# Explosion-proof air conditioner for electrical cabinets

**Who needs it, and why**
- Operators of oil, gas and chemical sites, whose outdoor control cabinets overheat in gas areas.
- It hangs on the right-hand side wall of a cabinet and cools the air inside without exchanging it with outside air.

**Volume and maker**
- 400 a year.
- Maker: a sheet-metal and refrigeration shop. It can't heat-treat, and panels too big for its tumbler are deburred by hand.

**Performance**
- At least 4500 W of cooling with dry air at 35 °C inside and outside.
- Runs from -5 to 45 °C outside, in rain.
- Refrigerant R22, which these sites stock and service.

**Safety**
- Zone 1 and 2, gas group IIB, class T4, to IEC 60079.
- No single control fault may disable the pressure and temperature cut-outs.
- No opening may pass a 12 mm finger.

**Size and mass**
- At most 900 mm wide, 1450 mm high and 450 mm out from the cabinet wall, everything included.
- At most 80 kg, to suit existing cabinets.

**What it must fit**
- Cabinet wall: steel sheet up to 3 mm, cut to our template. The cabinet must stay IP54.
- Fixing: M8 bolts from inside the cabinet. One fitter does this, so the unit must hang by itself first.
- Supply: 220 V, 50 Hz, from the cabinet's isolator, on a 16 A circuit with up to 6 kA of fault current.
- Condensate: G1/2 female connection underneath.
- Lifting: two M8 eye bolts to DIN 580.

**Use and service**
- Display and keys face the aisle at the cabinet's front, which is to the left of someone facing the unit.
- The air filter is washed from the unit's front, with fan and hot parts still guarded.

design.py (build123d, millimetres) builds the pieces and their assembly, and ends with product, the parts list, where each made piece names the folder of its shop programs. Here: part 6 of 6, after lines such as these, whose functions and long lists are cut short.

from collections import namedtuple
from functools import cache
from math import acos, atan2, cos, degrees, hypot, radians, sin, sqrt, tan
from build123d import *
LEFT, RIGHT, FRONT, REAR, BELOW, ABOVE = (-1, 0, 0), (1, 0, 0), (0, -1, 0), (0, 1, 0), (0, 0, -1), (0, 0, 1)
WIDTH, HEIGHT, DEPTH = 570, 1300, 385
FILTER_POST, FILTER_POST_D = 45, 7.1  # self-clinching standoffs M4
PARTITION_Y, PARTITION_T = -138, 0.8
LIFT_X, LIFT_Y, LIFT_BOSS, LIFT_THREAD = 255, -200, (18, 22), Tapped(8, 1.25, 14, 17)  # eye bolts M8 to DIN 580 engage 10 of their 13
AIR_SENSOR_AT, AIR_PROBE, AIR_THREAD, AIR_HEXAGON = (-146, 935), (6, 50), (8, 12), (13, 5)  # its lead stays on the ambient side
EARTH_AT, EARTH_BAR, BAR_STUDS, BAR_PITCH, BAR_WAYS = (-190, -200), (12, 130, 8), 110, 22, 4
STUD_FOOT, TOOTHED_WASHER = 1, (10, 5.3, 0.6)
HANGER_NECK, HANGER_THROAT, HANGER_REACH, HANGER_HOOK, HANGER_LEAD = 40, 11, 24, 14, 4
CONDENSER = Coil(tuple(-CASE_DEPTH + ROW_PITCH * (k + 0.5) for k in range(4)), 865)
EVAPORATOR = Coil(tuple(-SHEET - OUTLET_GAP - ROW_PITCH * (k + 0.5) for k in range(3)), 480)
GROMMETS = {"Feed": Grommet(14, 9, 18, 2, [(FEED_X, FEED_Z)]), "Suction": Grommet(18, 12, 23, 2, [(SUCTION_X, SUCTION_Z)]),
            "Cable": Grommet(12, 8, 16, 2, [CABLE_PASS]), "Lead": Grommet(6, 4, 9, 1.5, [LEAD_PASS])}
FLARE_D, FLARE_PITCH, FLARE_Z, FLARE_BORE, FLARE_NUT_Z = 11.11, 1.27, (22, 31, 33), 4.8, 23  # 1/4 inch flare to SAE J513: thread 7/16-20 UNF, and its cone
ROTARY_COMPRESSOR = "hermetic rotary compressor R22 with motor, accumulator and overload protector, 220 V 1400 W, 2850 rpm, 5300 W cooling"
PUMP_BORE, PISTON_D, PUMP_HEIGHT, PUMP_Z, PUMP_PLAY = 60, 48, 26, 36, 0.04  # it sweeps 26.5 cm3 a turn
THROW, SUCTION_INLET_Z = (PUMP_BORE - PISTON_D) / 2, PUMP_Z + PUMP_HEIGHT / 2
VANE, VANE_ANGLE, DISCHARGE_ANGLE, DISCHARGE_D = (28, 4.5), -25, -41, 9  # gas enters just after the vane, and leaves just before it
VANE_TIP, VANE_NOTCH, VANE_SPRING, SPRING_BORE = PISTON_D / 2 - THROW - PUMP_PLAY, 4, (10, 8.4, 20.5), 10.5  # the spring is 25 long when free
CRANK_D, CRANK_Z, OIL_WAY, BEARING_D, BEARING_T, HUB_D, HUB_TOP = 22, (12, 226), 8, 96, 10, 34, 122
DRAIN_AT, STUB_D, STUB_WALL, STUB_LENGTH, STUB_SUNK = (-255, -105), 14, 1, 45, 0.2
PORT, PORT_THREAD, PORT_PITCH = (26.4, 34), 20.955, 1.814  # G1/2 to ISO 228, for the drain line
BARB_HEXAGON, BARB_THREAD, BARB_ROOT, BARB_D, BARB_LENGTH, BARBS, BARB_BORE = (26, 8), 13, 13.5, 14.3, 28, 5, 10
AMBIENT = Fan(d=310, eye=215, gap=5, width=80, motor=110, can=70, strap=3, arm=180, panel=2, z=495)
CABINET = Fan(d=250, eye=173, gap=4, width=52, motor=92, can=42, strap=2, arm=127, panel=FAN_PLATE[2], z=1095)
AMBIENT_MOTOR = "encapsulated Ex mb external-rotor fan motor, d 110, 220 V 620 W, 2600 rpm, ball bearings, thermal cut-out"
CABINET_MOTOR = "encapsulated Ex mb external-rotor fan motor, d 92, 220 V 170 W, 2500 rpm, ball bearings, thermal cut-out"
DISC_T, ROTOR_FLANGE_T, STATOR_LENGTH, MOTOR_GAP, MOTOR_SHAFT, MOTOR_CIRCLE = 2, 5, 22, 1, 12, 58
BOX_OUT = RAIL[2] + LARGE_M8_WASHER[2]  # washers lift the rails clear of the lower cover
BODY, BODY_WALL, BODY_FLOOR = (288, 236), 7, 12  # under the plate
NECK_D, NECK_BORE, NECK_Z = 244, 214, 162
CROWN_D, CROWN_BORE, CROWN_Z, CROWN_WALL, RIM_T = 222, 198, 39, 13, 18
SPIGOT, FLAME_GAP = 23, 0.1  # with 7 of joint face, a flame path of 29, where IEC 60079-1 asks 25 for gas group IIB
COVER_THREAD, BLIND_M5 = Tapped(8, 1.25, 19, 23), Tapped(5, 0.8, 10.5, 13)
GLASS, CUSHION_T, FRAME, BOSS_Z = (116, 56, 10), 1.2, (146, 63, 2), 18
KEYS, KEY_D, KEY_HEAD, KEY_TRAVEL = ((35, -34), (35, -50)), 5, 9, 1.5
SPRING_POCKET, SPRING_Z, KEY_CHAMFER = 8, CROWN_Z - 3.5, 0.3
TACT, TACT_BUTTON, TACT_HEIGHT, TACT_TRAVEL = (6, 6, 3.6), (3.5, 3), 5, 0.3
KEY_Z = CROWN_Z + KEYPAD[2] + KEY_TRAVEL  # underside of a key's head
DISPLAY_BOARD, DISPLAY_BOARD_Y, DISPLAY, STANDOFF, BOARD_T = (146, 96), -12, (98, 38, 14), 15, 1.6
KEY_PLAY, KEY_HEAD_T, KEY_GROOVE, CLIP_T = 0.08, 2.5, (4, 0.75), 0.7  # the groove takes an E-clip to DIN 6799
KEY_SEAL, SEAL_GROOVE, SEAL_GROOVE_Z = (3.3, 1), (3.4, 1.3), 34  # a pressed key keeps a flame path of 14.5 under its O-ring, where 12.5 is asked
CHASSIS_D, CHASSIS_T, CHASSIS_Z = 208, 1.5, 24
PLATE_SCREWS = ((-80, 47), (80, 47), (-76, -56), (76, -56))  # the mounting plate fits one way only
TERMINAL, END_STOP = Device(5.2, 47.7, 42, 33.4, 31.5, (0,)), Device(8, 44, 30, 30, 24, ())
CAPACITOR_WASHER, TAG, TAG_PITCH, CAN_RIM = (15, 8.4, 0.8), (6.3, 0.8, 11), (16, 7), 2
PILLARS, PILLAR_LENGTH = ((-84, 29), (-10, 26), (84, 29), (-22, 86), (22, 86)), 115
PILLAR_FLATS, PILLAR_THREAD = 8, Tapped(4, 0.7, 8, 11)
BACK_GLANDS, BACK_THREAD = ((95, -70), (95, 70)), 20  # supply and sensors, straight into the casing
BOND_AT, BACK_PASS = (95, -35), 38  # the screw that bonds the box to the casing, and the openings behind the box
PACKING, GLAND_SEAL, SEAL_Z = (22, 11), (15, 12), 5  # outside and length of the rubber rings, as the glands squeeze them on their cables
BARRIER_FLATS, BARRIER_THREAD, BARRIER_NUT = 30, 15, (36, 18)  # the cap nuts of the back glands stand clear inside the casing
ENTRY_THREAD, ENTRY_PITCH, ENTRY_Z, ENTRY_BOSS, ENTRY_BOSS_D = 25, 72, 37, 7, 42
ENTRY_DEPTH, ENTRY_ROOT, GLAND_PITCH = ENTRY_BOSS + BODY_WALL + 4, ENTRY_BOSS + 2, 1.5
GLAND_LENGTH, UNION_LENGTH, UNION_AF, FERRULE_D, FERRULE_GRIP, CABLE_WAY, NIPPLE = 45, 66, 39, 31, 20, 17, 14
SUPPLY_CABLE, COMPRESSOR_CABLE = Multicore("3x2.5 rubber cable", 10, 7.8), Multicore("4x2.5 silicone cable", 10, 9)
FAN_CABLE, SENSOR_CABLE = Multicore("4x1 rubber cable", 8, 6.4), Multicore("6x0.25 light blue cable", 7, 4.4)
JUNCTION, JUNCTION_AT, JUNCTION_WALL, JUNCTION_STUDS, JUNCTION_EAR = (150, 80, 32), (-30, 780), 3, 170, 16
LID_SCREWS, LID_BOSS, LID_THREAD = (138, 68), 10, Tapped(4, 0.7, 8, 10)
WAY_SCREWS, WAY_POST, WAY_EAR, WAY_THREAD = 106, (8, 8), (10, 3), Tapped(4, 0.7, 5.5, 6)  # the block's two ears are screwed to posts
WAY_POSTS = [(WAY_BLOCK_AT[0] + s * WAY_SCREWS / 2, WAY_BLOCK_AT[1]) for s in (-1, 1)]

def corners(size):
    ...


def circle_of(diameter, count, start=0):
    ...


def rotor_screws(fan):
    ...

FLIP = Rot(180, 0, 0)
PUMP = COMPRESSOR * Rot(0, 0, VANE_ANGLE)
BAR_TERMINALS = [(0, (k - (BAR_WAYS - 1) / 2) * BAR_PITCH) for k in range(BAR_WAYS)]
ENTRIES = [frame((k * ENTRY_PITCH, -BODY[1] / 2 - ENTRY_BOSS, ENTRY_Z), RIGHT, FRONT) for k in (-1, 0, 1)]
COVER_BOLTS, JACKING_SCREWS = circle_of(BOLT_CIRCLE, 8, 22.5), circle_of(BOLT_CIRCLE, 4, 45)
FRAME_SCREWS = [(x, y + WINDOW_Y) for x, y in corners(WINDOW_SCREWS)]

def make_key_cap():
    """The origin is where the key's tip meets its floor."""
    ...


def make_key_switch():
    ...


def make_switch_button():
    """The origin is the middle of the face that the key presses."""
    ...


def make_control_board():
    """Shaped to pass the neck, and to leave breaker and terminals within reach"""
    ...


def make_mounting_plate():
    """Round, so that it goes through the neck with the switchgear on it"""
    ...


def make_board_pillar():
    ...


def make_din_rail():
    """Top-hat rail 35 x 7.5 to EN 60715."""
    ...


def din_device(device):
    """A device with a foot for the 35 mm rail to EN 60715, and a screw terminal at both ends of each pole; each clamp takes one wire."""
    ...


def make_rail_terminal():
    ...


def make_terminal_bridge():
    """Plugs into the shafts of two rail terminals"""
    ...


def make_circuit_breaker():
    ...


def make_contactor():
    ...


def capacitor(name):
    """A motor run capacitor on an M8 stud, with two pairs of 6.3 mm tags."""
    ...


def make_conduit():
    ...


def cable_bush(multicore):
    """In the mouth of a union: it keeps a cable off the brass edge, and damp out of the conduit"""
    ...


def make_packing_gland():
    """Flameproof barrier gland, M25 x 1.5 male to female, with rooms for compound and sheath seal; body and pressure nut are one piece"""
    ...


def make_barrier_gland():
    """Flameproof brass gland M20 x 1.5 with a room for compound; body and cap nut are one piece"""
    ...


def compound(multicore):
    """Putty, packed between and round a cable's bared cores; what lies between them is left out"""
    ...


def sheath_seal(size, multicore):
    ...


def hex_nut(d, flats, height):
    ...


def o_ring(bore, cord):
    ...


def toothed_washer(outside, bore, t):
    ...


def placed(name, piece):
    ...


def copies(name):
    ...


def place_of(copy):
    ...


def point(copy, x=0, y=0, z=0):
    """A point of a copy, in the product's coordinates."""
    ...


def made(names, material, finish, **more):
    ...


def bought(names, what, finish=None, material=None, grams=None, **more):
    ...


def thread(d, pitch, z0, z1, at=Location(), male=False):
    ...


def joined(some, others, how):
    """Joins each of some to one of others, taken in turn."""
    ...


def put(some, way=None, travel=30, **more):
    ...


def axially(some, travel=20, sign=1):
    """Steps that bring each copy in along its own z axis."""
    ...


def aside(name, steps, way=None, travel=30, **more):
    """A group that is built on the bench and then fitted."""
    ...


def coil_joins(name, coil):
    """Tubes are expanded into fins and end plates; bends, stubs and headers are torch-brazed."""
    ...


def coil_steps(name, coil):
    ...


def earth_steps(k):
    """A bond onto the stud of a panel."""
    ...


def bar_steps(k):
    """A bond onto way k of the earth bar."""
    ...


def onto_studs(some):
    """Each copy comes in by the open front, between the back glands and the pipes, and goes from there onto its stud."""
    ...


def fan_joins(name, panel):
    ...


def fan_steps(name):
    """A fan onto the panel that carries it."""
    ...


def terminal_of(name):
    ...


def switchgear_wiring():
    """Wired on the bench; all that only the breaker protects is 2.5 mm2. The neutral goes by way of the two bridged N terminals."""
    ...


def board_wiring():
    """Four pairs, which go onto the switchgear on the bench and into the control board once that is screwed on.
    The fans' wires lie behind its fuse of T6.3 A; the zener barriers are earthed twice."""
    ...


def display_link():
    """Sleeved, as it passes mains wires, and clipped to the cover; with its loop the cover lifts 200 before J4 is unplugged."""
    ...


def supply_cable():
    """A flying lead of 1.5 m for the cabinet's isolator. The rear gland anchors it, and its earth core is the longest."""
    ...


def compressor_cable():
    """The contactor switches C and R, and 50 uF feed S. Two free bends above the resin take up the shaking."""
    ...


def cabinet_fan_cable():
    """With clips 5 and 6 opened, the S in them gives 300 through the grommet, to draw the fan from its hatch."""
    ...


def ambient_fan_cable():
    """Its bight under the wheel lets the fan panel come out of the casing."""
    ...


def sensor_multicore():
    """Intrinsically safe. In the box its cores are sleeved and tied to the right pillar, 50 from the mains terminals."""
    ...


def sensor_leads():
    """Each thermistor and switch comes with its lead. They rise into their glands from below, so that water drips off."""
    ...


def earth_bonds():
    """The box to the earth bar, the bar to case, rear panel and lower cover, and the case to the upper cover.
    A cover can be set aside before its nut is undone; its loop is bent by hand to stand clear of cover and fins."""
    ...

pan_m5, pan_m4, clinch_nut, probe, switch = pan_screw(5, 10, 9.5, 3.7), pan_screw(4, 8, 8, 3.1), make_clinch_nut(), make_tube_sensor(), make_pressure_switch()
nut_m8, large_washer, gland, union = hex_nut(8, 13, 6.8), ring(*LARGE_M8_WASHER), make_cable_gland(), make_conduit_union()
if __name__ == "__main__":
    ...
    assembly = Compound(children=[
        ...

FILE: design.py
        *placed("Key seal", o_ring(*KEY_SEAL)),  # Key seal
        *placed("Key cap", make_key_cap()),  # Key cap
        *placed("Key switch", make_key_switch()),  # Key switch
        *placed("Switch button", make_switch_button()),  # Switch button
        *placed("Mounting plate", make_mounting_plate()),  # Mounting plate
        *placed("Plate screw", pan_m5),  # Plate screw
        *placed("Plate nut", clinch_nut),  # Plate nut
        *placed("Earth screw", pan_m5),  # Earth screw
        *placed("Bond screw", pan_m5),  # Bond screw
        *placed("DIN rail", make_din_rail()),  # DIN rail
        *placed("Rail screw", pan_m5),  # Rail screw
        *placed("Circuit breaker", make_circuit_breaker()),  # Circuit breaker
        *placed("Contactor", make_contactor()),  # Contactor
        *placed("Rail terminal", make_rail_terminal()),  # Rail terminal
        *placed("Terminal bridge", make_terminal_bridge()),  # Terminal bridge
        *placed("Earth terminal", din_device(TERMINAL)),  # Earth terminal
        *placed("End stop", din_device(END_STOP)),  # End stop
        *placed("Compressor capacitor", capacitor("Compressor")),  # Compressor capacitor
        *placed("Ambient capacitor", capacitor("Ambient")),  # Ambient capacitor
        *placed("Cabinet capacitor", capacitor("Cabinet")),  # Cabinet capacitor
        *placed("Capacitor washer", toothed_washer(*CAPACITOR_WASHER)),  # Capacitor washer
        *placed("Capacitor nut", nut_m8),  # Capacitor nut
        *placed("Board pillar", make_board_pillar()),  # Board pillar
        *placed("Pillar screw", pan_m4),  # Pillar screw
        *placed("Control board", make_control_board()),  # Control board
        *placed("Board screw", pan_m4),  # Board screw
        *placed("Back gland", make_barrier_gland()),  # Back gland
        *placed("Packing gland", make_packing_gland()),  # Packing gland
        *placed("Packing ring", sheath_seal(PACKING, COMPRESSOR_CABLE)),  # Packing ring
        *placed("Fan packing ring", sheath_seal(PACKING, FAN_CABLE)),  # Fan packing ring
        *placed("Compressor compound", compound(COMPRESSOR_CABLE)),  # Compressor compound
        *placed("Fan compound", compound(FAN_CABLE)),  # Fan compound
        *placed("Supply seal", sheath_seal(GLAND_SEAL, SUPPLY_CABLE)),  # Supply seal
        *placed("Supply compound", compound(SUPPLY_CABLE)),  # Supply compound
        *placed("Sensor compound", compound(SENSOR_CABLE)),  # Sensor compound
        *placed("Supply sheath seal", sheath_seal(GLAND_SEAL, SUPPLY_CABLE)),  # Supply sheath seal
        *placed("Sensor sheath seal", sheath_seal(GLAND_SEAL, SENSOR_CABLE)),  # Sensor sheath seal
        *placed("Box union", union),  # Box union
        *placed("Wall union", union),  # Wall union
        *placed("Union locknut", hex_nut(ENTRY_THREAD, 30, 4)),  # Union locknut
        *placed("Cable bush", cable_bush(COMPRESSOR_CABLE)),  # Cable bush
        *placed("Fan cable bush", cable_bush(FAN_CABLE)),  # Fan cable bush
        *placed("Conduit", make_conduit()),  # Conduit
    ])

    WHITE, SILVER, COPPER, STAINLESS, ZINC = "#eef0ea paint", "#d8d8da paint", "copper", "stainless steel", "zinc steel"
    PACKING_GLAND = "flameproof brass barrier gland M25 x 1.5 with epoxy putty, male to female, cable 7 to 11 mm"
    CABLE_GLAND = "flameproof brass cable gland M20 x 1.5, cable 7 to 11 mm"
    BARRIER_GLAND = "flameproof brass barrier gland M20 x 1.5 with epoxy putty, cable 6.5 to 12 mm"
    JUNCTION_UNIT = "junction box IP66, 150 x 80 x 35, with 12 screw terminals, plug-in bridges and 7 cable glands"
    FANS = ("Ambient", "Cabinet")
    FLARE, FLARE_NUT = [thread(FLARE_D, FLARE_PITCH, *FLARE_Z[:2], male=True)], [thread(FLARE_D, FLARE_PITCH, FLARE_NUT_Z, FLARE_Z[1])]
    SIDES = ["Left side-1", "Right side-1"]
    BUSHES = copies("Cable bush") + copies("Fan cable bush")
    IN_PARTITION = [copy for name in GROMMETS for copy in copies(f"{name} grommet")]
    WALL_STUDS = [copy for copy in copies("Cable stud") if place_of(copy).position.Y < PARTITION_Y - 1]
    PARTITION_STUDS = [copy for copy in copies("Cable stud") if copy not in WALL_STUDS]
    ON_RAIL = [copy for name in ("End stop", "Contactor", "Rail terminal", "Earth terminal", "Circuit breaker") for copy in copies(name)]
    product = {
        "name": "Explosion-proof side-mount cabinet air conditioner, 5000 W",
        "yearly": 400,
        "pieces": {
            **made(["Left side", "Right side", "Top", "Cover lug", "Base pan", "Rear panel", "Partition", "Cold floor", "Upper cover", "Lower cover",
                    "Base rail", "Lifting beam", "Evaporator baffle", "Hanger"], "steel DC01", WHITE),
            **made(["Fan panel", "Fan stiffener"], "aluminium 5052-H32", "black paint"),
            **made(["Upper guard plate", "Lower guard plate", "Condenser left plate", "Condenser right plate", "Evaporator left plate", "Evaporator right plate"],
                   "aluminium 5052-H32", "aluminium"),
            **made(["Condenser shelf", "Ambient bracket", "Cabinet bracket", "Fan plate", "Mounting plate", "Window frame", "Gasket stop"], "galvanised steel DX51D", ZINC),
            **made(["Gasket upright", "Gasket bar"], "foam", "light grey plastic"),
            **made(["Outlet seal", "Pan wedge", "Partition lining", "Side lining", "Box side lining", "Top lining", "Floor lining", "Box gasket"], "foam", "black rubber"),
            **made(["Ex plate"], "stainless steel 304", "#77766a paint"),
            **made(["Warning label"], "PET", "#dde4ee plastic"),
            **made(["Nameplate", "Keypad plate"], "aluminium 5052-H32", "#2e2f2c paint"),
            **made(["Fin block"], "aluminium 3003-H14", "#2f7f92 paint"),
            **made(["Hairpin"], COPPER, COPPER, set=True),
            **made(["Header stub", "Header riser", "Discharge pipe", "Hot gas tail", "Suction pipe", "Suction nipple", "Suction riser", "Feed tail", "Feeder",
                    "Suction tail", "Liquid pipe", "Capillary", "Sensor well"], COPPER, COPPER),
            **made(["Lifting boss"], "mild steel S235", WHITE, threads=[thread(*LIFT_THREAD[:2], 0, -LIFT_THREAD.depth)]),
            **made(["Mount sleeve", "Rail sleeve"], "mild steel S235", ZINC),
            **made(["Potting cup"], "G10 laminate", "#b9c49a plastic"),
            **made(["Terminal potting"], "cast epoxy", "black plastic"),
            **made(["Drain pan", "Drain stub", "Key", "Key spring"], "stainless steel 304", STAINLESS),
            **made([f"{fan} {piece}" for fan in FANS for piece in ("inlet ring", "shroud", "blade", "disc")], "aluminium 5052-H32", "aluminium"),
            **made(["Box rail"], "mild steel S235", "#c6cbd2 paint"),
            **made(["Box body"], "aluminium A356", SILVER, threads=[
                *[thread(*COVER_THREAD[:2], NECK_Z, NECK_Z - COVER_THREAD.depth, at) for at in COVER_BOLTS],
                *[thread(*BLIND_M5[:2], CHASSIS_Z, CHASSIS_Z - BLIND_M5.depth, Pos(p)) for p in PLATE_SCREWS],
                thread(*BLIND_M5[:2], 0, BLIND_M5.depth, Pos(BOND_AT)),
                *[thread(ENTRY_THREAD, GLAND_PITCH, 0, -ENTRY_DEPTH, at) for at in ENTRIES],
                *[thread(BACK_THREAD, GLAND_PITCH, 0, BODY_FLOOR, Pos(p)) for p in BACK_GLANDS]]),
            **made(["Box cover"], "aluminium A356", SILVER, threads=[
                *[thread(8, 1.25, RIM_T, 0, at) for at in JACKING_SCREWS], *[thread(4, 0.7, CROWN_Z, BOSS_Z, Pos(p)) for p in FRAME_SCREWS]]),
            **made(["Window cushion"], "rubber EPDM", "black rubber"),
            **made(["Board pillar"], "brass C360", "brass", threads=[thread(*PILLAR_THREAD[:2], 0, -PILLAR_THREAD.depth, end) for end in (FLIP, Pos(0, 0, PILLAR_LENGTH))]),
            **made(["Earth bar"], "brass C360", "brass", threads=[thread(*BLIND_M5[:2], EARTH_BAR[2], 0, Pos(p)) for p in BAR_TERMINALS]),
            **made(["Display board", "Control board"], "FR4", "green plastic"),

            **bought(["Compressor"], ROTARY_COMPRESSOR, "black paint", "steel", 12170),
            **bought(["Compressor rotor"], ROTARY_COMPRESSOR, "steel", "steel", 2800),
            **bought(["Compressor vane"], ROTARY_COMPRESSOR, "steel", "steel", 30),
            **bought(["Vane spring"], ROTARY_COMPRESSOR, "steel", "spring steel", 1),
            **bought(["Compressor mount"], "compressor mounting grommet 34 x 27", "black rubber", "rubber", 18, flexible=True),
            **bought(["Ambient motor stator"], AMBIENT_MOTOR, "black paint", "aluminium", 2550,
                     threads=[thread(5, 0.8, 0, -11, at) for at in circle_of(MOTOR_CIRCLE, 4, 45)]),
            **bought(["Ambient motor rotor"], AMBIENT_MOTOR, "black paint", "steel", 1650,
                     threads=[thread(5, 0.8, 0, ROTOR_FLANGE_T, at) for at in rotor_screws(AMBIENT)]),
            **bought(["Cabinet motor stator"], CABINET_MOTOR, "black paint", "aluminium", 1200,
                     threads=[thread(5, 0.8, 0, -11, at) for at in circle_of(MOTOR_CIRCLE, 4, 45)]),
            **bought(["Cabinet motor rotor"], CABINET_MOTOR, "black paint", "steel", 760,
                     threads=[thread(5, 0.8, 0, ROTOR_FLANGE_T, at) for at in rotor_screws(CABINET)]),
            **bought(["Return bend"], "copper return bend 5/16 in x 25.4, plain ends", COPPER, COPPER, 4),
            **bought(["Header tee"], "copper solder tee 3/8 x 3/8 x 5/16 in", COPPER, COPPER, 12),
            **bought(["Suction tee"], "copper solder tee 1/2 x 3/8 x 5/16 in", COPPER, COPPER, 13),
            **bought(["Header elbow"], "copper solder elbow 3/8 x 5/16 in", COPPER, COPPER, 11),
            **bought(["Distributor"], "two-way refrigerant distributor, 3/8 in to 2 x 4 mm, solder sockets", "brass", "brass", 22),
            **bought(["Feeder elbow"], "copper solder elbow 5/16 in, reducing to 4 mm", COPPER, COPPER, 11),
            **bought(["Feed elbow"], "copper solder elbow 3/8 in, reducing to 3.2 capillary", COPPER, COPPER, 13),
            **bought(["Suction elbow"], "copper solder elbow 1/2 in", COPPER, COPPER, 18),
            **bought(["Filter drier"], "spun copper filter drier 22 x 100, 3/8 in to capillary", COPPER, COPPER, 52),
            **bought(["High pressure switch"], "potted pressure switch 24 V, opens above 26 bar, 1/4 in flare nut", "black plastic", "brass", 35, threads=FLARE_NUT),
            **bought(["Low pressure switch"], "potted pressure switch 24 V, opens below 1.5 bar, 1/4 in flare nut", "black plastic", "brass", 35, threads=FLARE_NUT),
            **bought(["Valve cap"], "brass flare cap 1/4 in", "brass", "brass", 12, threads=FLARE_NUT),
            **bought(["Discharge access tee"], "copper solder tee 3/8 in with 1/4 in flare access valve", COPPER, COPPER, 28, threads=FLARE),
            **bought(["Suction access tee"], "copper solder tee 1/2 in with 1/4 in flare access valve", COPPER, COPPER, 32, threads=FLARE),
            **bought(["Discharge thermostat"], "bimetal thermostat 24 V in a copper probe 5 x 25, opens above 115 C, within 5 K", COPPER, COPPER, 3),
            **bought(["Junction box"], JUNCTION_UNIT, "light blue plastic", "PC V0", 110,
                     threads=[thread(*LID_THREAD[:2], JUNCTION[2], JUNCTION[2] - LID_THREAD.depth, Pos(p)) for p in corners(LID_SCREWS)]
                     + [thread(*WAY_THREAD[:2], WAY_POST[1], WAY_POST[1] - WAY_THREAD.depth, Pos(p)) for p in WAY_POSTS]),
            **bought(["Junction terminals"], JUNCTION_UNIT, "blue plastic", "PA6-GF30 V0", 45),
            **bought(["Junction lid"], JUNCTION_UNIT, "light blue plastic", "PC V0", 42),
            **bought(["Ambient guard"], "wire finger guard for a 230 mm inlet, four eyes", "black paint", "steel", 130),
            **bought(["Cabinet guard"], "wire finger guard for a 190 mm inlet, four eyes", "black paint", "steel", 95),
            **bought(["Tube sensor"], "NTC thermistor 10 k in a copper probe 5 x 25", COPPER, COPPER, 3),
            **bought(["Sensor clip"], "spring clip for a 5 mm probe on 3/8 in tube", STAINLESS, "stainless spring steel 301", 1.5, flexible=True),
            **bought(["Pipe clip"], "rubber-lined P-clip 10 x 12 for M5, DIN 3016", ZINC, "steel", 7),
            **bought(["Cable clip"], "rubber-lined P-clip 10 x 12 for M5, DIN 3016", ZINC, "steel", 7),
            **bought(["Fan cable clip", *[f"{fan} cable clip" for fan in FANS]], "rubber-lined P-clip 8 x 12 for M5, DIN 3016", ZINC, "steel", 6),
            **bought(["Link clip"], "nylon P-clip 5 x 9 for M4", "white plastic", "PA6", 0.4),
            **bought(["Air sensor"], "NTC thermistor 10 k in a nylon air probe 6 x 50, thread M8", "black plastic", "PA6", 3,
                     threads=[thread(AIR_THREAD[0], 1.25, 0, -AIR_THREAD[1], male=True)]),
            **bought(["Discharge lagging"], "slit EPDM foam pipe insulation for 150 C, 3/8 in x 6, 250 long, doubled over the probes", "black rubber", "foam", 8, flexible=True),
            **bought(["Lagging tie"], "heat-stabilised nylon cable tie 140 x 3.6", "black plastic", "PA6", 0.5, flexible=True),
            **bought(["Suction lagging"], "slit foam pipe insulation 1/2 in x 6, 700 long", "black rubber", "foam", 18, flexible=True),
            **bought(["Loop lagging"], "slit foam pipe insulation 1/2 in x 6, 770 long", "black rubber", "foam", 20, flexible=True),
            **bought(["Feed lagging"], "self-adhesive foam insulating tape 50 x 3", "black rubber", "foam", 1, flexible=True),
            **bought(["Drain port"], "stainless weld socket G1/2, 26.4 x 34", STAINLESS, "stainless steel 304", 55, threads=[thread(PORT_THREAD, PORT_PITCH, 0, PORT[1])]),
            **bought(["Hose barb"], "hose barb fitting G1/2, hose 13 mm, straight, brass", "brass", "brass", 74,
                     threads=[thread(PORT_THREAD, PORT_PITCH, -PORT_PITCH, -BARB_THREAD, male=True)]),
            **bought(["Drain grommet"], "rubber grommet for a 20 mm hole, 20 x 13.5, 1 mm panel", "black rubber", "rubber", 1.9, flexible=True),
            **bought(["Drain hose"], "EPDM drain hose 13 x 18", "grey plastic", "rubber EPDM", 105, flexible=True),
            **bought(["Hose clip"], "stainless single-ear hose clamp 16.6 to 19.8, band 7 x 0.6", STAINLESS, "stainless steel 304", 2),
            **bought(["Cable saddle"], "screw-mount nylon cable tie saddle 23 x 12 for M5", "black plastic", "PA6", 0.8),
            **bought(["Trap tie"], "nylon cable tie 140 x 3.6", "white plastic", "PA6", 0.5, flexible=True),
            **bought(["Air filter"], "washable aluminium mesh air filter 434 x 318 x 18, hollow frame", "#3a3a34 paint", "aluminium", 370),
            **bought(["Notch plug"], "rubber blanking grommet for an edge notch 20 x 17", "black rubber", "rubber", 2, flexible=True),
            **bought(["Feed grommet"], "rubber grommet for a 14 mm hole, 14 x 9, 1 mm panel", "black rubber", "rubber", 1.1, flexible=True),
            **bought(["Suction grommet"], "rubber grommet for an 18 mm hole, 18 x 12, 1 mm panel", "black rubber", "rubber", 1.7, flexible=True),
            **bought(["Bond grommet"], "rubber grommet for a 12 mm hole, 12 x 3.5, 1 mm panel", "black rubber", "rubber", 1, flexible=True),
            **bought(["Cable grommet"], "rubber grommet for a 12 mm hole, 12 x 8, 1 mm panel", "black rubber", "rubber", 0.9, flexible=True),
            **bought(["Lead grommet"], "rubber grommet for a 6 mm hole, 6 x 4, 1 mm panel", "black rubber", "rubber", 0.2, flexible=True),
            **bought(["Conduit"], "flameproof flexible conduit DN20, rubber-sheathed hose", "black plastic", "rubber", 170, flexible=True),
            **bought(["Box union", "Wall union"], "flameproof conduit union M25 x 1.5 with hose ferrule", "brass", "brass", 190,
                     threads=[thread(ENTRY_THREAD, 1.5, 0, -14, male=True)]),
            **bought(["Packing gland"], PACKING_GLAND, "brass", "brass", 190,
                     threads=[thread(ENTRY_THREAD, 1.5, 0, -14, male=True), thread(ENTRY_THREAD, 1.5, GLAND_LENGTH, GLAND_LENGTH - 16)]),
            **bought(["Cable bush"], "rubber conduit end bush for a 17 mm bore and a 10 mm cable", "black rubber", "rubber EPDM", 2.5),
            **bought(["Fan cable bush"], "rubber conduit end bush for a 17 mm bore and an 8 mm cable", "black rubber", "rubber EPDM", 3),
            **bought(["Union locknut"], "brass locknut M25 x 1.5", "brass", "brass", 11, threads=[thread(ENTRY_THREAD, 1.5, 0, 4)]),
            **bought(["Supply gland"], CABLE_GLAND, "nickel-plated", "brass", 48, threads=[thread(20, 1.5, 0, -10, male=True)]),
            **bought(["Back gland"], BARRIER_GLAND, "nickel-plated", "brass", 220, threads=[thread(BACK_THREAD, GLAND_PITCH, 0, -BARRIER_THREAD, male=True)]),
            **bought(["Supply compound", "Sensor compound"], BARRIER_GLAND, "grey plastic", "cast epoxy", 7),
            **bought(["Supply sheath seal", "Sensor sheath seal"], BARRIER_GLAND, "black rubber", "rubber EPDM", 2),

            **bought(["Packing ring", "Fan packing ring"], PACKING_GLAND, "black rubber", "rubber EPDM", 4),
            **bought(["Compressor compound", "Fan compound"], PACKING_GLAND, "grey plastic", "cast epoxy", 7),
            **bought(["Supply seal"], CABLE_GLAND, "black rubber", "rubber EPDM", 2),
            **bought(["Supply locknut"], "brass locknut M20 x 1.5", "nickel-plated", "brass", 4, threads=[thread(20, 1.5, 0, 3)]),
            **bought(["Window glass"], "toughened sight glass 116 x 56 x 10, tinted", "#16241c glass", "glass", 160),
            **bought(["Display"], "four-digit LED display 1 in, 5 V 0.5 W", "#101a14 plastic", "ABS", 35),
            **bought(["Key switch", "Switch button"], "tact switch 6 x 6 x 5, through-hole, 12 V 50 mA, 1.6 N", "black plastic", "PA6", 0.15),
            **bought(["Key cap"], "silicone end cap for a 5 mm rod, 7 x 7, 40 Shore A", "grey plastic", "silicone", 0.2),
            **bought(["DIN rail"], "slotted DIN rail 35 x 7.5, 166 long", ZINC, "steel", 58),
            **bought(["Circuit breaker"], "circuit breaker 2-pole C16 400 V 6 kA", "light grey plastic", "PA6-GF30 V0", 135),
            **bought(["Contactor"], "contactor 3-pole 25 A, coil 24 V DC, two clamps to each terminal", "light grey plastic", "PA6-GF30 V0", 254),
            **bought(["Rail terminal"], "rail terminal 2.5 mm2 24 A", "light grey plastic", "PA6-GF30 V0", 7.3),
            **bought(["Earth terminal"], "earth rail terminal 2.5 mm2, its foot bonded to the rail", "green yellow plastic", "PA6-GF30 V0", 11),
            **bought(["Terminal bridge"], "plug-in bridge 2-way 24 A for rail terminals, pitch 5.2", "blue plastic", COPPER, 1.5),
            **bought(["End stop"], "screw end clamp for a 35 mm rail", "grey plastic", "PA6-GF30 V0", 9),
            **{name: bought([name], f"motor run capacitor {size}, tags, M8 stud", "white plastic", "PP", grams, threads=[thread(8, 1.25, 0, -10, male=True)])[name]
               for name, size, grams in (("Compressor capacitor", "50 uF 450 V, 50 x 92", 210), ("Ambient capacitor", "14 uF 450 V, 40 x 70", 104),
                                         ("Cabinet capacitor", "5 uF 450 V, 30 x 57", 50))},
            **bought(["Earth lug"], "earth ring lug M5 for 2.5 mm2, crimped", "tinned", COPPER, 1.2),

            **bought(["Cover screw", "Rear screw", "Base screw", "Fan panel screw", "Shelf screw", "Condenser screw", "Evaporator screw",
                      "Hatch screw", "Guard plate screw", "Plate screw", "Rail screw", "Earth screw", "Bond screw", "Cabinet bracket screw",
                      *[f"{fan} {part} screw" for fan in FANS for part in ("impeller", "guard")]], "ISO7045 M5x10", STAINLESS),
            **bought(["Ambient bracket screw", *[f"{fan} {part} screw" for fan in FANS for part in ("motor", "clip")]], "ISO7045 M5x12", STAINLESS),
            **bought([f"{fan} {part} washer" for fan in FANS for part in ("impeller", "motor", "bracket")],
                     "spring lock washer M5, DIN 7980, square section, 5.1 x 8.8 x 1.6", ZINC, ZINC, 0.5),
            **bought(["Lug nut", "Rear nut", "Floor nut", "Base nut", "Flange nut", "Evaporator nut", "Plate nut",
                      "Hatch nut", *[f"{fan} {part} nut" for fan in FANS for part in ("bracket", "guard")]], "CLINCH M5"),
            **bought(["Filter screw", "Display screw", "Pillar screw", "Board screw", "Terminal screw", "Lid screw"], "ISO7045 M4x8"),
            **bought(["Earth bar screw"], "ISO7045 M5x10", "brass"),
            **bought(["Earth washer", "Stud washer"], "toothed lock washer M5, DIN 6797 A, 5.3 x 10 x 0.6", ZINC, ZINC, 0.2),
            **bought(["Capacitor washer"], "toothed lock washer M8, DIN 6797 A, 8.4 x 15 x 0.8", ZINC, ZINC, 0.6),
            **bought(["Lock washer"], "spring lock washer M8, DIN 7980, square section, 8.1 x 12.7 x 2", ZINC, ZINC, 1),
            **bought(["Jacking screw"], "ISO4762 M8x30", STAINLESS),
            **bought(["Cover bolt"], "ISO4762 M8x35", STAINLESS),  # A2-70 at 16 N m: each holds 10 kN, against 5.2 kN at 10 bar
            **bought(["Foot bolt"], "ISO4762 M8x40", STAINLESS),
            **bought(["Window screw"], "socket head cap screw M4 x 30, threaded to the head, A2-70", STAINLESS, "stainless steel 304", 3.5,
                     threads=[thread(4, 0.7, 0, -30, male=True)]),
            **bought(["Jacking nut", "Capacitor nut", "Sensor nut"], "ISO4032 M8"),
            **bought(["Mount nut", "Foot nut"], "ISO7040 M8"),
            **bought(["Earth nut"], "ISO4032 M5"),
            **bought(["Clip nut", "Junction nut", "Cable clip nut", "Fan clip nut", "Saddle nut", *[f"{fan} clip nut" for fan in FANS]], "ISO7040 M5"),
            **bought(["Bonding nut"], "ISO4032 M6", STAINLESS),
            **bought(["Bonding washer"], "ISO7089 M6", STAINLESS),
            **bought(["Bonding lock washer"], "spring lock washer M6, DIN 7980, square section, 6.1 x 9.9 x 1.6", STAINLESS, "stainless spring steel 301", 0.6),
            **bought(["Bonding stud"], "weld stud M6 x 20, earthing flange 14, stainless A2", STAINLESS, "stainless steel 304", 5,
                     threads=[thread(6, 1, STUD_FOOT, 20, male=True)]),
            **bought(["Clip screw"], "ISO7045 M5x16", STAINLESS),
            **bought(["Clip spacer", "Bar spacer"], "plain steel spacer for M5, 10 x 4", ZINC, ZINC, 1.8),
            **bought(["Riser screw"], "ISO7045 M5x25", STAINLESS),
            **bought(["Riser spacer"], "plain steel spacer for M5, 10 x 8", ZINC, ZINC, 3.6),
            **bought(["Filter post"], f"STANDOFF M4x{FILTER_POST}"),
            **bought(["Foot washer"], "ISO7089 M8"),
            **bought(["Cover pin"], "STUD M5x10"),
            **bought(["Key clip"], "DIN6799 4"),
            **bought(["Cover seal"], "ORING 230x3.5"),
            **bought(["Key seal"], "ORING 3.3x1"),
            **bought(["Mount washer", "Rail spacer", "Backing washer"], "large or penny washer ISO7093 M8, 24 x 2, zinc steel", ZINC, ZINC, 6.2),
            **bought(["Cover washer"], "large or penny washer ISO7093 M5, 15 x 1, zinc steel", ZINC, ZINC, 1.2),
            **bought(["Mounting nut"], "blind rivet nut M8, flat head, closed end, sheet 2-4.5, steel", ZINC, ZINC, 8, threads=[thread(8, 1.25, -8.5, -16.5)]),
            **bought(["Plate rivet", "Cabinet ring rivet"], "RIVET 3x2"),
            **bought(["Ambient ring rivet"], "RIVET 3x3"),
            **bought(["Standoff"], "brass hexagon spacer M4 x 15, tapped through", "brass", "brass", 4.2, threads=[thread(4, 0.7, 0, STANDOFF)]),
            **{name: bought([name], f"weld stud M{d} x {length}, {kind}, steel 4.8, copper plated", "copper plated steel", "mild steel S235", grams,
                            threads=[thread(d, pitch, STUD_FOOT, length, male=True)])[name]
               for name, kind, d, pitch, length, grams in (("Earth stud", "earthing flange 12", 5, 0.8, 20, 3.4), ("Compressor stud", "ISO 13918 PT", 8, 1.25, 40, 13),
                                                           ("Junction stud", "ISO 13918 PT", 5, 0.8, 12, 1.7), ("Cable stud", "flange 12", 5, 0.8, 12, 2.4))},
        },
        "bodies": {
            "frame": ["Rear panel-1"],
            **{f"{fan.lower()} impeller": [copy for part in ("motor rotor", "disc", "blade", "shroud", "impeller washer", "impeller screw") for copy in copies(f"{fan} {part}")] for fan in FANS},
            "crank": ["Compressor rotor-1"], "vane": ["Compressor vane-1"],
            "upper key": ["Key-1", "Key clip-1", "Key seal-1", "Key cap-1"], "lower key": ["Key-2", "Key clip-2", "Key seal-2", "Key cap-2"],
            "upper button": ["Switch button-1"], "lower button": ["Switch button-2"],
        },
        "joins": [
            # Spot welds, and studs welded by capacitor discharge
            *[[copy, side, "weld"] for copy in ("Top-1", "Partition-1", "Cold floor-1") for side in SIDES],
            *joined(["Top-1", "Cold floor-1"], ["Partition-1"], "weld"), *joined(copies("Cover lug"), SIDES, "weld"),
            ["Lifting beam-1", "Top-1", "weld"], *joined(["Evaporator baffle-1", *copies("Hanger")], ["Rear panel-1"], "weld"),
            *joined(copies("Fan stiffener"), ["Fan panel-1"], "weld"), *joined(copies("Junction stud") + PARTITION_STUDS, ["Partition-1"], "weld"),
            *joined(["Bonding stud-1", *WALL_STUDS], ["Left side-1"], "weld"),
            *joined(copies("Base rail") + copies("Compressor stud"), ["Base pan-1"], "weld"),
            *joined(copies("Earth stud"), ["Base pan-1", "Base pan-1", "Left side-1", "Rear panel-1", "Lower cover-1", "Top-1", "Upper cover-1"], "weld"),
            # TIG welds all round
            *joined(copies("Lifting boss"), ["Lifting beam-1"], "weld"), ["Drain stub-1", "Drain pan-1", "weld"], ["Drain port-1", "Base pan-1", "weld"],
            # Pressed-in and set fasteners
            *joined(copies("Flange nut"), SIDES, "press"), *joined(copies("Lug nut"), copies("Cover lug"), "press"),
            *joined(copies("Rear nut") + copies("Hatch nut"), ["Rear panel-1"], "press"), *joined(copies("Base nut"), ["Base pan-1"], "press"),
            *joined(copies("Floor nut"), ["Cold floor-1"], "press"), *joined(copies("Plate nut"), ["Mounting plate-1"], "press"),
            *joined(copies("Evaporator nut"), ["Evaporator left plate-1", "Evaporator right plate-1"], "press"),
            *joined(copies("Filter post"), ["Fan panel-1"], "press"),
            *joined(copies("Cover pin"), ["Upper cover-1"], "press"),
            *joined(copies("Mounting nut"), ["Rear panel-1"], "crimp"),
            # Self-adhesive foam and labels, sealant, cement and resin
            *joined(copies("Gasket upright") + copies("Gasket bar") + ["Outlet seal-1"], ["Rear panel-1"], "glue"),
            ["Partition lining-1", "Partition-1", "glue"], ["Warning label-1", "Lower cover-1", "glue"],
            *[[wedge, other, "glue"] for wedge in copies("Pan wedge") for other in ("Floor lining-1", "Drain pan-1")],
            *joined(["Box side lining-1", "Side lining-1"], SIDES, "glue"), ["Top lining-1", "Top-1", "glue"], ["Floor lining-1", "Cold floor-1", "glue"],
            *joined(["Suction lagging-1", "Loop lagging-1"], ["Suction riser-1", "Suction pipe-1"], "glue"), ["Feed lagging-1", "Feed tail-1", "glue"],
            *joined(["Nameplate-1", "Keypad plate-1", "Window glass-1"], ["Box cover-1"], "glue"),
            *joined(copies("Window screw"), ["Box cover-1"], "glue"),  # retaining compound seals their threads and keeps them in for good
            *joined(["Potting cup-1", "Terminal potting-1"], ["Compressor-1"], "glue"), ["Terminal potting-1", "Potting cup-1", "glue"],
            ["Window cushion-1", "Window glass-1", "glue"], ["Box gasket-1", "Left side-1", "glue"],
            ["Trap tie-1", "Drain hose-1", "tie"],
            # The refrigerant circuit is torch-brazed
            *coil_joins("Condenser", CONDENSER), *coil_joins("Evaporator", EVAPORATOR),
            *joined(copies("Header riser"), copies("Header tee") + ["Suction tee-1"], "solder"), *joined(copies("Header riser"), copies("Header elbow"), "solder"),
            *joined(copies("Feeder"), ["Distributor-1"], "solder"), *joined(copies("Feeder"), copies("Feeder elbow"), "solder"),
            *[[a, b, "solder"] for line in (
                ("Compressor-1", "Discharge pipe-1", "Discharge access tee-1", "Hot gas tail-1", "Header tee-1"),
                ("Header tee-2", "Liquid pipe-1", "Filter drier-1", "Capillary-1", "Feed elbow-1", "Feed tail-1", "Distributor-1"),
                ("Suction tee-1", "Suction tail-1", "Suction elbow-1", "Suction riser-1", "Suction access tee-2", "Suction nipple-1", "Suction access tee-1",
                 "Suction pipe-1", "Compressor-1")) for a, b in zip(line, line[1:])],
            *joined(copies("Sensor well"), ["Discharge pipe-1"], "solder"),
            *joined(["Tube sensor-1", "Discharge thermostat-1"], copies("Sensor well"), "glue"),  # heat-conducting silicone
            ["Discharge lagging-1", "Discharge pipe-1", "glue"], ["Lagging tie-1", "Discharge lagging-1", "tie"],
            ["Sensor clip-1", "Header riser-3", "clamp"], ["Sensor clip-1", "Tube sensor-2", "clamp"],
            *joined(copies("Pipe clip"), ["Hot gas tail-1", "Discharge pipe-1"], "clamp"),
            *joined(IN_PARTITION, ["Partition-1"], "snap"), ["Drain grommet-1", "Cold floor-1", "snap"], ["Bond grommet-1", "Lower guard plate-1", "snap"],
            *joined(["Drain stub-1", "Hose barb-1"], ["Drain hose-1"], "press"), *joined(copies("Hose clip"), ["Drain hose-1"], "clamp"),
            *fan_joins("Ambient", "Fan panel-1"), *fan_joins("Cabinet", "Fan plate-1"),
            *joined(copies("Box union") + copies("Wall union"), copies("Conduit"), "crimp"), *joined(BUSHES, copies("Wall union"), "press"),
            *joined(copies("End stop"), ["DIN rail-1"], "clamp"), *joined(["Display-1", *copies("Key switch")], ["Display board-1"], "solder"),
            *joined(copies("Key cap"), copies("Key"), "press"),
            *[["Terminal bridge-1", terminal_of(name), "press"] for name in ("cabinet N", "ambient N")],
        ],
        "joints": [
            {"name": "ambient fan", "type": "hinge", "on": "frame", "moves": "ambient impeller", "at": point("Ambient motor stator-1", z=-12), "axis": REAR},
            {"name": "cabinet fan", "type": "hinge", "on": "frame", "moves": "cabinet impeller", "at": point("Cabinet motor stator-1", z=-12), "axis": FRONT},
            {"name": "compressor", "type": "hinge", "on": "frame", "moves": "crank", "at": point("Compressor-1", z=HUB_TOP - CRANK_D), "axis": ABOVE},
            {"name": "compressor vane", "type": "slide", "on": "frame", "moves": "vane", "at": point("Compressor vane-1", VANE[0] - THROW, 0, PUMP_HEIGHT / 2),
             "axis": tuple(Plane(PUMP).x_dir), "range": [0, 2 * THROW]},
            {"name": "up key", "type": "slide", "on": "frame", "moves": "upper key", "at": point("Key-1", z=-15), "axis": RIGHT, "range": [0, KEY_TRAVEL]},
            {"name": "down key", "type": "slide", "on": "frame", "moves": "lower key", "at": point("Key-2", z=-15), "axis": RIGHT, "range": [0, KEY_TRAVEL]},
            {"name": "up switch", "type": "slide", "on": "frame", "moves": "upper button", "at": point("Switch button-1", z=-2), "axis": RIGHT, "range": [0, TACT_TRAVEL]},
            {"name": "down switch", "type": "slide", "on": "frame", "moves": "lower button", "at": point("Switch button-2", z=-2), "axis": RIGHT, "range": [0, TACT_TRAVEL]},
        ],
        "stops": [{"joint": joint, "at": at, "between": pair} for k, joint in ((1, "up key"), (2, "down key"))
                  for at, pair in ((0, [f"Key clip-{k}", "Box cover-1"]), (KEY_TRAVEL, [f"Key-{k}", "Keypad plate-1"]))],
        "followers": [{"joint": "compressor vane", "between": ["Compressor vane-1", "Compressor rotor-1"], "toward": -1},
                      *[{"joint": joint, "between": [f"Switch button-{k}", f"Key cap-{k}"], "toward": -1} for k, joint in ((1, "up switch"), (2, "down switch"))]],
        "springs": [{"copy": "Vane spring-1", "from": ["vane", point("Vane spring-1")], "to": ["frame", point("Vane spring-1", z=VANE_SPRING[2])]},
                    *[{"copy": f"Key spring-{k}", "from": ["frame", point(f"Key spring-{k}")], "to": [body, point(f"Key-{k}")]}
                      for k, body in ((1, "upper key"), (2, "lower key"))]],
        "drives": [
            {"joint": "compressor", "by": ["Compressor-1", "Compressor rotor-1"], "rated": 4, "peak": 10, "speed": 2850 * 6, "brake": False},
            {"joint": "ambient fan", "by": ["Ambient motor stator-1", "Ambient motor rotor-1"], "rated": 1.65, "peak": 2.6, "speed": 2600 * 6, "brake": False},
            {"joint": "cabinet fan", "by": ["Cabinet motor stator-1", "Cabinet motor rotor-1"], "rated": 0.42, "peak": 0.65, "speed": 2500 * 6, "brake": False},
        ],
        "tools": [],
        # 220 V 50 Hz, 11 A, from the cabinet's isolator by a flying lead, so that no terminal lies outside the flameproof box; breaker C16.
        #   Compressor, 6.7 A: contactor, rear conduit. Cabinet fan, 0.8 A: relay K1, middle conduit. Ambient fan, 2.9 A: relay K2, front conduit.
        # 24 V DC, 0.28 A, from the control board's isolated supply: the coils of contactor and relays, and the 5 V converter.
        # 5 V DC, 0.19 A: controller; display and keys by the seven-core link; three thermistors, two pressure switches and the discharge thermostat
        #   by earthed zener barriers, the light blue multicore and the junction box. High pressure switch and thermostat lie in series between two barriers,
        #   and the current that comes back through them holds relay K3, whose contact feeds the contactor's coil: either one, a broken core or a short
        #   to earth stops the compressor, whatever the controller does. The low pressure switch lies in series with the evaporator's thermistor.
        "harnesses": [switchgear_wiring(), board_wiring(), compressor_cable(), sensor_multicore(), sensor_leads(), supply_cable(), *earth_bonds(),
                      cabinet_fan_cable(), ambient_fan_cable(), display_link()],
        "order": [
            # Base with the compressor and its pipes
            put("Base pan-1"), *axially("Base nut"), put(copies("Base rail") + copies("Compressor stud") + copies("Earth stud")[:2] + ["Drain port-1"], ABOVE),
            *axially("Hose barb"), *axially("Bar spacer"), *axially("Earth bar"), *axially(copies("Stud washer")[:2]), *axially(copies("Earth nut")[:2]),
            *aside("compressor", [
                put(["Compressor-1", "Compressor rotor-1", "Compressor vane-1", "Vane spring-1"]),
                *aside("discharge pipe", [put("Discharge pipe-1"), put(copies("Sensor well"), RIGHT), put("Pipe clip-2", ABOVE, 120)], ABOVE, 340),
                put("Discharge access tee-1", ABOVE), put("Suction pipe-1", path=[[0, 0, 12], [80, 0, 0]]),
                *[put(copy, ABOVE) for copy in ("Suction access tee-1", "Suction nipple-1", "Suction access tee-2", "Suction riser-1")],
                put(["Tube sensor-1", "Discharge thermostat-1"], path=[[0, 0, -35], [-35, 0, 0], [0, -120, 0]]),
                put("Potting cup-1", ABOVE, 40), put("Terminal potting-1", in_place="poured"),
                put(copies("Compressor mount"), BELOW), put(copies("Mount sleeve"), BELOW, 40)], ABOVE, 60),
            *[put(f"{name}-{k}", path=[[0, 0, 25], [0, way, 0]]) for name in ("Mount washer", "Mount nut") for k, way in enumerate((180, 180, -180), 1)],
            # The welded case with both coils, lowered over it
            *aside("case", [
                put("Partition-1"), *axially("Junction stud"), *axially(PARTITION_STUDS), *aside("floor", [put("Cold floor-1"), *axially("Floor nut")], REAR),
                *aside("top", [put("Top-1"), *axially("Lifting beam"), put(copies("Lifting boss"), BELOW)], ABOVE, 40),
                *[step for k, way in enumerate((LEFT, RIGHT)) for step in aside(SIDES[k][:-2].lower(), [
                    put(SIDES[k]), *axially(copies("Flange nut")[k::2]), put(copies("Cover lug")[k::2], FRONT),
                    *axially(copies("Lug nut")[k::2], 10)], way, 40)],
                *axially(["Earth stud-3", "Earth stud-6", "Bonding stud-1", *WALL_STUDS]), put("Floor lining-1", REAR, 140), *axially("Drain grommet"), put("Partition lining-1", REAR, 140),
                *axially(["Box side lining-1", "Side lining-1", "Top lining-1"], 15),
                *axially("Air sensor", 60), *axially("Sensor nut", 140), put(copies("Pan wedge"), ABOVE),
                *aside("pan", [put("Drain pan-1"), put("Drain stub-1", BELOW)], path=[[0, 0, 60], [0, 140, 0]]),
                *aside("evaporator", [
                    *coil_steps("Evaporator", EVAPORATOR), *axially("Evaporator nut"), put("Suction tail-1", ABOVE, 10),
                    *aside("feed", [put("Distributor-1"), *axially("Feeder"), *axially("Feeder elbow"), put("Feed tail-1", FRONT)], RIGHT, 60),
                    put("Tube sensor-2", RIGHT), put("Sensor clip-1", RIGHT)], REAR, 200),
                *axially("Evaporator screw"), put(IN_PARTITION, FRONT, 90), put("Suction elbow-1", FRONT),
                *aside("condenser", [
                    *coil_steps("Condenser", CONDENSER), *aside("hot gas tail", [put("Hot gas tail-1"), put("Pipe clip-1", ABOVE, 230)], BELOW),
                    put("Liquid pipe-1", BELOW), put("Filter drier-1", BELOW), put("Capillary-1", BELOW), put("Feed elbow-1", ABOVE)], path=[[0, -40, 0], [-5, 0, 0], [0, -100, 0]]),
                *axially("Condenser screw"), put("Condenser shelf-1", FRONT, 130), *axially("Shelf screw")], ABOVE, 760),
            *axially("Base screw"),
            # The closing joints are brazed; then follows what fears the flame
            *axially(["High pressure switch-1", "Low pressure switch-1", "Valve cap-1"]), *axially("Junction box"), *axially("Junction nut"),
            *axially("Junction terminals", 40), *axially("Terminal screw", 40),
            put("Loop lagging-1", in_place="opened"), put("Suction lagging-1", in_place="opened"), put("Feed lagging-1", in_place="wound"),
            put("Discharge lagging-1", in_place="opened"), put("Lagging tie-1", in_place="tied"),
            put("Clip spacer-1", BELOW), *axially("Clip screw"), put("Clip nut-1", path=[[0, 15, 0], [-70, 0, 0], [0, 0, -60], [0, -60, 0]]),
            *[step for name in ("Cable saddle", "Saddle nut", "Cable clip", "Fan cable clip") for step in onto_studs(copies(name))],
            # Control box and conduits
            put("Box gasket-1", LEFT),
            *aside("control box", [
                put("Box body-1"), *[put([f"Back gland-{k}", f"{name} sheath seal-1"], RIGHT) for k, name in ((1, "Supply"), (2, "Sensor"))],
                *[put(list(unit), BELOW) for unit in zip(copies("Packing gland"), ["Packing ring-1", *copies("Fan packing ring")])],
                *aside("switchgear", [
                    put("Mounting plate-1"), *axially("Plate nut"), *axially("DIN rail"), *axially("Rail screw"),
                    *[put(copy, FRONT, 170) for copy in sorted(ON_RAIL, key=lambda copy: -place_of(copy).position.Y)], *axially("Terminal bridge"),
                    put(["Compressor capacitor-1", "Ambient capacitor-1", "Cabinet capacitor-1", "Earth lug-1"], LEFT), put("Earth washer-1", LEFT),
                    *axially("Capacitor washer"), *axially("Capacitor nut"), *axially("Earth screw"), *axially("Board pillar"), *axially("Pillar screw")], LEFT, 170),
                *axially("Plate screw", 160), *axially("Control board", 40), *axially("Board screw", 40),
                *[put(copies(name)[row], path=[[-43, 0, 0], [0, 0, way]]) for name in ("Foot washer", "Foot bolt") for row, way in ((slice(2), -40), (slice(2, 4), 40))],
                put(copies("Box rail"), RIGHT, 40), put(copies("Rail sleeve"), RIGHT), put(copies("Rail spacer"), RIGHT)], LEFT, 40),
            *[put(copies(name)[k::2], path=[[30, 0, 0], [0, way, 0]]) for name in ("Backing washer", "Foot nut") for k, way in enumerate((100, -60))],
            *axially("Box union"), *axially("Wall union"), *axially("Union locknut"), *axially(BUSHES), put(copies("Conduit"), in_place="threaded"),
            *[step for copy in (*copies("Bonding washer"), "Bonding lock washer-1", "Bonding nut-1") for step in axially([copy])],
            # The compressor's cable and the sensors' wiring are laid through the open front and back
            *onto_studs(copies("Cable clip nut")[:3]), *axially("Junction lid"), *axially("Lid screw"),
            put(["Compressor compound-1", "Sensor compound-1"], in_place="poured"),
            *[step for copy in ("Earth lug-2", "Earth washer-2", "Bond screw-1") for step in axially([copy], 60)], *bar_steps(2),
            *[put(f"{name}-3", path=[[20, 0, 0], [0, 140, 0]]) for name in ("Earth lug", "Stud washer", "Earth nut")], *bar_steps(3),
            # Drain hose, rear panel, supply and fans; the back glands are tightened from the front before the fan panel goes on
            put("Hose clip-1", path=[[0, 0, -40], [0, 140, 0]]), put("Hose clip-2", path=[[0, 0, 40], [0, 160, 0]]),
            put("Drain hose-1", in_place="threaded"), put("Trap tie-1", in_place="tied"),
            *aside("rear panel", [
                put("Rear panel-1"), *axially("Evaporator baffle"), *axially("Hanger"), *axially(["Earth stud-4"]), *axially("Rear nut"), *axially("Hatch nut"),
                *axially("Gasket stop"), *axially("Mounting nut"), *axially(["Supply gland-1", "Supply seal-1"]),
                *axially("Supply locknut"), put("Outlet seal-1", FRONT)], REAR, 140),
            *axially("Rear screw"), put(copies("Gasket upright"), REAR), put(copies("Gasket bar"), REAR),
            *onto_studs(["Cable clip nut-4"]), put("Supply compound-1", in_place="poured"), *earth_steps(4), *bar_steps(4),
            *aside("fan plate", [put("Fan plate-1"), *fan_steps("Cabinet")], REAR, 140), *axially("Hatch screw"),
            *onto_studs(copies("Fan clip nut")[1:]),
            *aside("fan panel", [put("Fan panel-1"), *axially("Fan stiffener"), put(copies("Filter post"), REAR, 55), *fan_steps("Ambient")], FRONT, 200),
            *axially("Fan panel screw"), put("Riser spacer-1", path=[[-75, 0, 0], [0, 0, 130], [0, -60, 0]]), *axially("Riser screw", 30),
            put("Clip nut-2", path=[[0, 20, 0], [0, 0, 130], [-75, 0, 0], [0, -90, 0]]),
            *onto_studs(["Fan clip nut-1"]), put(copies("Fan compound"), in_place="poured"), *bar_steps(1),
            put("Upper guard plate-1", FRONT, 50), *aside("lower guard plate", [put("Lower guard plate-1"), *axially("Bond grommet")], FRONT, 50),
            *axially("Guard plate screw"), *axially("Air filter"), *axially("Filter screw"),
            # Covers
            *aside("box cover", [
                put("Box cover-1"), put(["Nameplate-1", "Keypad plate-1"], LEFT), put(["Window glass-1", "Cover seal-1"], RIGHT, 50),
                put("Window cushion-1", RIGHT, 50), *axially("Window screw", 40), put("Window frame-1", RIGHT, 50), put(copies("Standoff"), RIGHT, 50),
                *axially("Key spring"), *[step for k in (1, 2) for step in aside(f"key {k}", [put(f"Key-{k}"), put(f"Key seal-{k}", RIGHT)], LEFT, 40)],
                put(copies("Key clip"), REAR, 12), put(copies("Key cap"), RIGHT),
                *aside("display", [put("Display board-1"), put("Display-1", LEFT), *[put([f"Key switch-{k}", f"Switch button-{k}"], LEFT) for k in (1, 2)]], RIGHT, 50),
                *axially("Link clip"), *axially("Display screw"),
                *axially("Jacking nut"), *axially("Jacking screw", 30)], LEFT, 40),
            *axially("Lock washer", 30), *axially("Cover bolt", 35),
            *earth_steps(6), *aside("upper cover", [put("Upper cover-1"), *axially(["Earth stud-7"]), *earth_steps(7), put(copies("Cover pin"), ABOVE, 15)], path=[[0, 0, 10], [0, -50, 0]]),
            *aside("lower cover", [
                put("Lower cover-1"), *axially(["Earth stud-5"]), *earth_steps(5), put(["Ex plate-1", "Warning label-1"], FRONT), *axially("Plate rivet"),
                put("Notch plug-1", REAR)], FRONT, 50),
            *axially("Cover washer"), *axially("Cover screw"),
        ],
        "show": [
            {"move": {"cabinet fan": 360, "down key": KEY_TRAVEL}, "seconds": 0.7, "steady": True},
            {"move": {"cabinet fan": 720, "down key": 0}, "seconds": 0.7, "steady": True},
            {"move": {"cabinet fan": 2520, "ambient fan": 1800, "compressor": 1800}, "seconds": 3.5, "steady": True},
            {"move": {"cabinet fan": 2880, "ambient fan": 2160, "compressor": 2160, "up key": KEY_TRAVEL}, "seconds": 0.7, "steady": True},
            {"move": {"cabinet fan": 3240, "up key": 0}, "seconds": 0.7, "steady": True},
        ],
        # The flame paths: at the ends of these bands the cover's gap is 0.19, and a key's 0.11.
        "tolerances": {
            "Box body": {"general": "ISO 2768-mK", "datums": [[NECK_D / 2 - 3, 0, NECK_Z], [NECK_BORE / 2, 0, NECK_Z - SPIGOT / 2]],
                         "features": [{"at": [NECK_BORE / 2, 0, NECK_Z - SPIGOT / 2], "size": "H7", "ra": 3.2}]},
            "Box cover": {"general": "ISO 2768-mK", "datums": [[NECK_D / 2 - 3, 0, 0], [(NECK_BORE - FLAME_GAP) / 2, 0, -SPIGOT / 2]],
                          "features": [{"at": [(NECK_BORE - FLAME_GAP) / 2, 0, -SPIGOT / 2], "size": "h7", "ra": 1.6},
                                       *[{"at": [x + KEY_D / 2, y, (BOSS_Z + SPRING_Z) / 2], "size": "H7", "ra": 1.6} for x, y in KEYS]]},
            "Key": {"general": "ISO 2768-mK", "features": [{"at": [(KEY_D - KEY_PLAY) / 2, 0, (BOSS_Z + SPRING_Z) / 2 - KEY_Z], "size": "h8", "ra": 0.8}]},
        },
        "stands": False,
        "mounted": copies("Mounting nut"),
        "spec": {
            "size": [WIDTH + BOX_OUT + NECK_Z + KEY_Z + KEY_HEAD_T, DEPTH + HANGER_REACH, HEIGHT],
            "grams": 80000,
            "volts": 220, "amps": 11, "hz": 50, "watts": 2200, "ka": 6, "watts_lost": 15, "cooling": "AF", "ip": "IP54",
            "ambient": 45, "celsius": [-5, 45], "rpm": 2600,
            "mates": [["DIN rail-1", "DIN rail"], ["Contactor-1", "DIN foot"], ["Circuit breaker-1", "DIN foot"],
                      ["Rear panel-1", "gland hole M20", point("Supply locknut-1"), REAR],
                      ["Left side-1", "gland hole M25", point("Wall union-2"), LEFT], ["Drain port-1", "G1/2"]],
            "swap": {"pull": LEFT, "grip": "Box cover-1", "release": "screws", "live": False, "tools": True},
            "loads": [{"in": "Discharge pipe-1", "bar": 26}, {"in": "Hairpin-1", "bar": 26}, {"in": "Box body-1", "bar": 10}],
            "flows": [
                {"of": "refrigerant R22", "bar": 26, "in": point("Discharge pipe-1", z=10), "out": point("Suction pipe-1", z=10), "bore": 2},
                {"of": "water", "bar": 0, "in": point("Drain stub-1", z=STUB_LENGTH - 3), "out": point("Drain port-1", z=3), "bore": 8},
            ],
        },
    }
